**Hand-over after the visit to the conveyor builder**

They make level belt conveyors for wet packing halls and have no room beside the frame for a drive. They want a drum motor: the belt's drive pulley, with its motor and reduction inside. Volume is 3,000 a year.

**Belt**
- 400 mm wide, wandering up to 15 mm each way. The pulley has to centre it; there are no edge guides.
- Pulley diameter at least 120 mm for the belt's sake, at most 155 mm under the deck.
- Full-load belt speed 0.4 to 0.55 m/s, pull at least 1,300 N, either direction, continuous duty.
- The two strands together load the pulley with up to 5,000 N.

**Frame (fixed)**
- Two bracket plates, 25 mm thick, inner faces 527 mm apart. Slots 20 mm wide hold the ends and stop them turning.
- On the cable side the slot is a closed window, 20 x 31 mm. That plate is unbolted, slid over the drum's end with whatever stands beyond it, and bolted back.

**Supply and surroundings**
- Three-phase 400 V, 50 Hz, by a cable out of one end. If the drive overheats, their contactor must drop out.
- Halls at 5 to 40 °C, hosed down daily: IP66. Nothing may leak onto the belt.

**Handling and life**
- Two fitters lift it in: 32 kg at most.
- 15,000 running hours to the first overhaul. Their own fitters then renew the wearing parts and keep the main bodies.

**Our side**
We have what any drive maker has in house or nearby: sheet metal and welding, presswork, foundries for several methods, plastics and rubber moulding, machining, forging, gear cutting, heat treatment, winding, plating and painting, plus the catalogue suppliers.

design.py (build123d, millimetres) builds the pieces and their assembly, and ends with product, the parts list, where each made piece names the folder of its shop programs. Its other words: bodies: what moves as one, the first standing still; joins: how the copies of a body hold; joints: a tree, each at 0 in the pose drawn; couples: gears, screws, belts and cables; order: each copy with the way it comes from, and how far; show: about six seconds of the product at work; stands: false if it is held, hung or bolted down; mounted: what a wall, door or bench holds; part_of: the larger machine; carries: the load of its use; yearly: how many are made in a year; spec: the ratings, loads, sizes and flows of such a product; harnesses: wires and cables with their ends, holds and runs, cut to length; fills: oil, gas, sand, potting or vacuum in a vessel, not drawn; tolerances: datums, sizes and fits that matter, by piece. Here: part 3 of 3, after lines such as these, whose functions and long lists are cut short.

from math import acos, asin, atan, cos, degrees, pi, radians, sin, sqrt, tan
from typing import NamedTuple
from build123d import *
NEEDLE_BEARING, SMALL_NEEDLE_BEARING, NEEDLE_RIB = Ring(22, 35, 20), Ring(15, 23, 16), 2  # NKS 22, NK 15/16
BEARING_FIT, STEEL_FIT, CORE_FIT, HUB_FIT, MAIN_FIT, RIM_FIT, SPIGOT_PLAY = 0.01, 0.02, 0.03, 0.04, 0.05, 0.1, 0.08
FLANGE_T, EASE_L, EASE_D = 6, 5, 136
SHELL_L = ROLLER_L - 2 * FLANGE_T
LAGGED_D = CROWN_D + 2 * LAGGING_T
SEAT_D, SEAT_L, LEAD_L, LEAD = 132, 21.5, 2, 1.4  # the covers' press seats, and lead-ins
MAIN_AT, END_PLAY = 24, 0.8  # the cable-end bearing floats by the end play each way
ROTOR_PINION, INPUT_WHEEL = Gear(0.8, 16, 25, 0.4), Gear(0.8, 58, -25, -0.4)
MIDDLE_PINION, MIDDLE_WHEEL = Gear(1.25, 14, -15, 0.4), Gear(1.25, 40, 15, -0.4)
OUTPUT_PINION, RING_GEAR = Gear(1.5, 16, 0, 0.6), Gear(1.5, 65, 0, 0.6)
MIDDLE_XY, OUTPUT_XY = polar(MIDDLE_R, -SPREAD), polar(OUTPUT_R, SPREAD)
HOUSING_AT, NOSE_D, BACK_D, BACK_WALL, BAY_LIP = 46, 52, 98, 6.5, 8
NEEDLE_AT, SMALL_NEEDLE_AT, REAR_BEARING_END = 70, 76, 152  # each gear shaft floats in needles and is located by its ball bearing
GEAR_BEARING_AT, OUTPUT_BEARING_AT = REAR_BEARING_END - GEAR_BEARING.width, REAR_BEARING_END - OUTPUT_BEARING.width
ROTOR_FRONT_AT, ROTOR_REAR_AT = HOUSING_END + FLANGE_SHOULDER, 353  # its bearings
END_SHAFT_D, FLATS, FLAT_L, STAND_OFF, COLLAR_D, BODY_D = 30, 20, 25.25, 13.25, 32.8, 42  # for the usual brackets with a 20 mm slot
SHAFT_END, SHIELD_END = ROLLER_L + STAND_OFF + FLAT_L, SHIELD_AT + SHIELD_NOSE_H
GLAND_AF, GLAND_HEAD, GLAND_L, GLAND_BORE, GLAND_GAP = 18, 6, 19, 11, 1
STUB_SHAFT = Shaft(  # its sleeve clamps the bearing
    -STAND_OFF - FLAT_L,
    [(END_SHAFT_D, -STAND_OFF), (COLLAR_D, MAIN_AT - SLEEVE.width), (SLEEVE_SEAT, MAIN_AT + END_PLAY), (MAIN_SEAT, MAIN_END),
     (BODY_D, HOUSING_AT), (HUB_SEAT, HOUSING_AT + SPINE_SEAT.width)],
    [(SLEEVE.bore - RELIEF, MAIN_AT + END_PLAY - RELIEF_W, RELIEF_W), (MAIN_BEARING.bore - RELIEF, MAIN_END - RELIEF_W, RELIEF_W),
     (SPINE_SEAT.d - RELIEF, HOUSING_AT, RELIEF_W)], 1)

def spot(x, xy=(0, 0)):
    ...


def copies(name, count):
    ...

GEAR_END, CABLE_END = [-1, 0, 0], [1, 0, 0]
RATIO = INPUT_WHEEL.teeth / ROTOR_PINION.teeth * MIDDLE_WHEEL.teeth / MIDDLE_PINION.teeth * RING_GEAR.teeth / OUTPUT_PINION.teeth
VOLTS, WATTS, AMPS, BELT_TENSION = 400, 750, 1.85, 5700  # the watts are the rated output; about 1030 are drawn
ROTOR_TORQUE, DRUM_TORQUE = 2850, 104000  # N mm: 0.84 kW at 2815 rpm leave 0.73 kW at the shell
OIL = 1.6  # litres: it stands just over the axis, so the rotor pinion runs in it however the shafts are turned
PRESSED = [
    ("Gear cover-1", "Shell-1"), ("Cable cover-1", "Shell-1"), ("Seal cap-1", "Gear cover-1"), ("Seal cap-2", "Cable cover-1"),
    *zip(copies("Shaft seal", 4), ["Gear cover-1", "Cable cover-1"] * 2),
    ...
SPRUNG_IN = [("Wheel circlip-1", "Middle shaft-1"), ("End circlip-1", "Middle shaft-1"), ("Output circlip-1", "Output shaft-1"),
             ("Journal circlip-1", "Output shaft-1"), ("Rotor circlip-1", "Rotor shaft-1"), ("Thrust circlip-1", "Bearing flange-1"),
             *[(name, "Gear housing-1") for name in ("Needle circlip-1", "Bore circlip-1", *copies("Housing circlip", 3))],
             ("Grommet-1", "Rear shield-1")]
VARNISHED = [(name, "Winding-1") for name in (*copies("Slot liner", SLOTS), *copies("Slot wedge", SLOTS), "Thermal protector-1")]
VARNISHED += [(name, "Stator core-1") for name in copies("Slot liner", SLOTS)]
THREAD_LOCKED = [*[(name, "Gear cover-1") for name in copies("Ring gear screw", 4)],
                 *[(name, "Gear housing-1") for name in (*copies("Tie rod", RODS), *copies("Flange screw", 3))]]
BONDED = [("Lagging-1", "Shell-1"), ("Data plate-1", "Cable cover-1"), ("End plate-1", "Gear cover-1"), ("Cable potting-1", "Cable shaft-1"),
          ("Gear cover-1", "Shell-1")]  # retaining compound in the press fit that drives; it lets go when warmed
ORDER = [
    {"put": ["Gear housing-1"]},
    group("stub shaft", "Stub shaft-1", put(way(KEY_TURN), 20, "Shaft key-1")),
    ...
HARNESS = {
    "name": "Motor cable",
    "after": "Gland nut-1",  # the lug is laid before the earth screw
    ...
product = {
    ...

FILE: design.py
    "bodies": {
        "spine": ["Gear housing-1"],
        "drum": ["Shell-1", "Lagging-1", "Gear cover-1", "Cable cover-1", "Data plate-1", "End plate-1", "Ring gear-1",
                 *copies("Seal cap", 2), *copies("O-ring", 4), *copies("Shaft seal", 4), *copies("Main bearing outer", 2),
                 *copies("Sealing ring", 2), *copies("Oil plug", 2), *copies("Ring gear screw", 4), *copies("Ring gear pin", 2)],
        "rotor": ["Rotor shaft-1", "Rotor core-1", "Rotor cage-1", "Rotor circlip-1", "Pinion bearing inner-1", "Rotor bearing inner-1"],
        "middle": ["Middle shaft-1", "Input wheel-1", "Wheel key-1", "Wheel circlip-1", "End circlip-1", "Gear bearing inner-1"],
        "output": ["Output shaft-1", "Middle wheel-1", "Output key-1", "Output circlip-1", "Journal circlip-1", "Output bearing inner-1"],
    },
    "joins": [*[[*pair, "press"] for pair in PRESSED], *[[*pair, "glue"] for pair in VARNISHED + THREAD_LOCKED + BONDED],
              *[[*pair, "snap"] for pair in SPRUNG_IN], ["Rotor cage-1", "Rotor core-1", "overmould"]],  # the cage is die-cast in
    "joints": [{"name": body, "type": "hinge", "on": "spine", "moves": body, "at": spot(x, xy), "axis": CABLE_END}
               for body, x, xy in (("rotor", ROTOR_FRONT_AT, (0, 0)), ("middle", GEAR_BEARING_AT, MIDDLE_XY),
                                   ("output", OUTPUT_BEARING_AT, OUTPUT_XY), ("drum", MAIN_AT, (0, 0)))],
    "couples": [
        {"follows": "middle", "drive": "rotor", "ratio": -ROTOR_PINION.teeth / INPUT_WHEEL.teeth, "between": ["Input wheel-1", "Rotor shaft-1"]},
        {"follows": "output", "drive": "middle", "ratio": -MIDDLE_PINION.teeth / MIDDLE_WHEEL.teeth, "between": ["Middle wheel-1", "Middle shaft-1"]},
        {"follows": "drum", "drive": "output", "ratio": OUTPUT_PINION.teeth / RING_GEAR.teeth, "between": ["Ring gear-1", "Output shaft-1"]},
    ],
    "tolerances": {  # seats that hold by friction scatter evenly about their size
        "Shell": {"features": [{"at": [SEAT_D / 2, 0, z], "size": "JS8"} for z in (SEAT_L / 2, SHELL_L - SEAT_L / 2)]},
        **{cover: {"features": [{"at": [(SEAT_D + RIM_FIT) / 2, 0, FLANGE_T + SEAT_L / 2], "size": "js8"}]}
           for cover in ("Gear cover", "Cable cover")},
        "Gear housing": {"features": [{"at": [*MIDDLE_XY, SMALL_NEEDLE_AT + SMALL_NEEDLE_BEARING.width / 2 - HOUSING_AT], "size": "JS7"}]},
    },
    "order": ORDER,
    "harnesses": [HARNESS],
    "show": [{"move": {"rotor": 360 * RATIO}, "seconds": 6, "steady": True}],
    "fills": [{"in": "Shell-1", "of": "mineral oil", "litres": OIL}],
    "carries": [{"on": ["Shell-1"], "newtons": BELT_TENSION, "way": [0, 1, 0]}],
    "stands": False,
    "mounted": ["Stub shaft-1", "Cable shaft-1"],
    "part_of": "belt conveyor",
    "spec": {
        "volts": VOLTS, "watts": WATTS, "ip": 66, "grams": 29000,
        "size": [SHAFT_END - STUB_SHAFT.at + GLAND_GAP + GLAND_HEAD, LAGGED_D, LAGGED_D],
        "mates": [*[[shaft, f"shaft end {END_SHAFT_D}, {FLATS} across flats"] for shaft in ("Stub shaft-1", "Cable shaft-1")],
                  ["Stub shaft-1", "shaft seat 6207"], ["Cable shaft-1", "shaft seat 6207"],
                  ["Gear cover-1", "housing seat 6207"], ["Cable cover-1", "housing seat 6207"],
                  ["Cable shaft-1", "M16x1.5"], ["Cable cover-1", "M10x1"]],
        "work": [{"drive": "rotor", "by": "motor", "rated": ROTOR_TORQUE, "out": "drum", "newtons": DRUM_TORQUE}],
        "loads": [{"on": "Shell-1", "newtons": BELT_TENSION, "way": [0, 1, 0]}, {"joint": "drum", "newton_metres": DRUM_TORQUE / 1000}],
    },
}
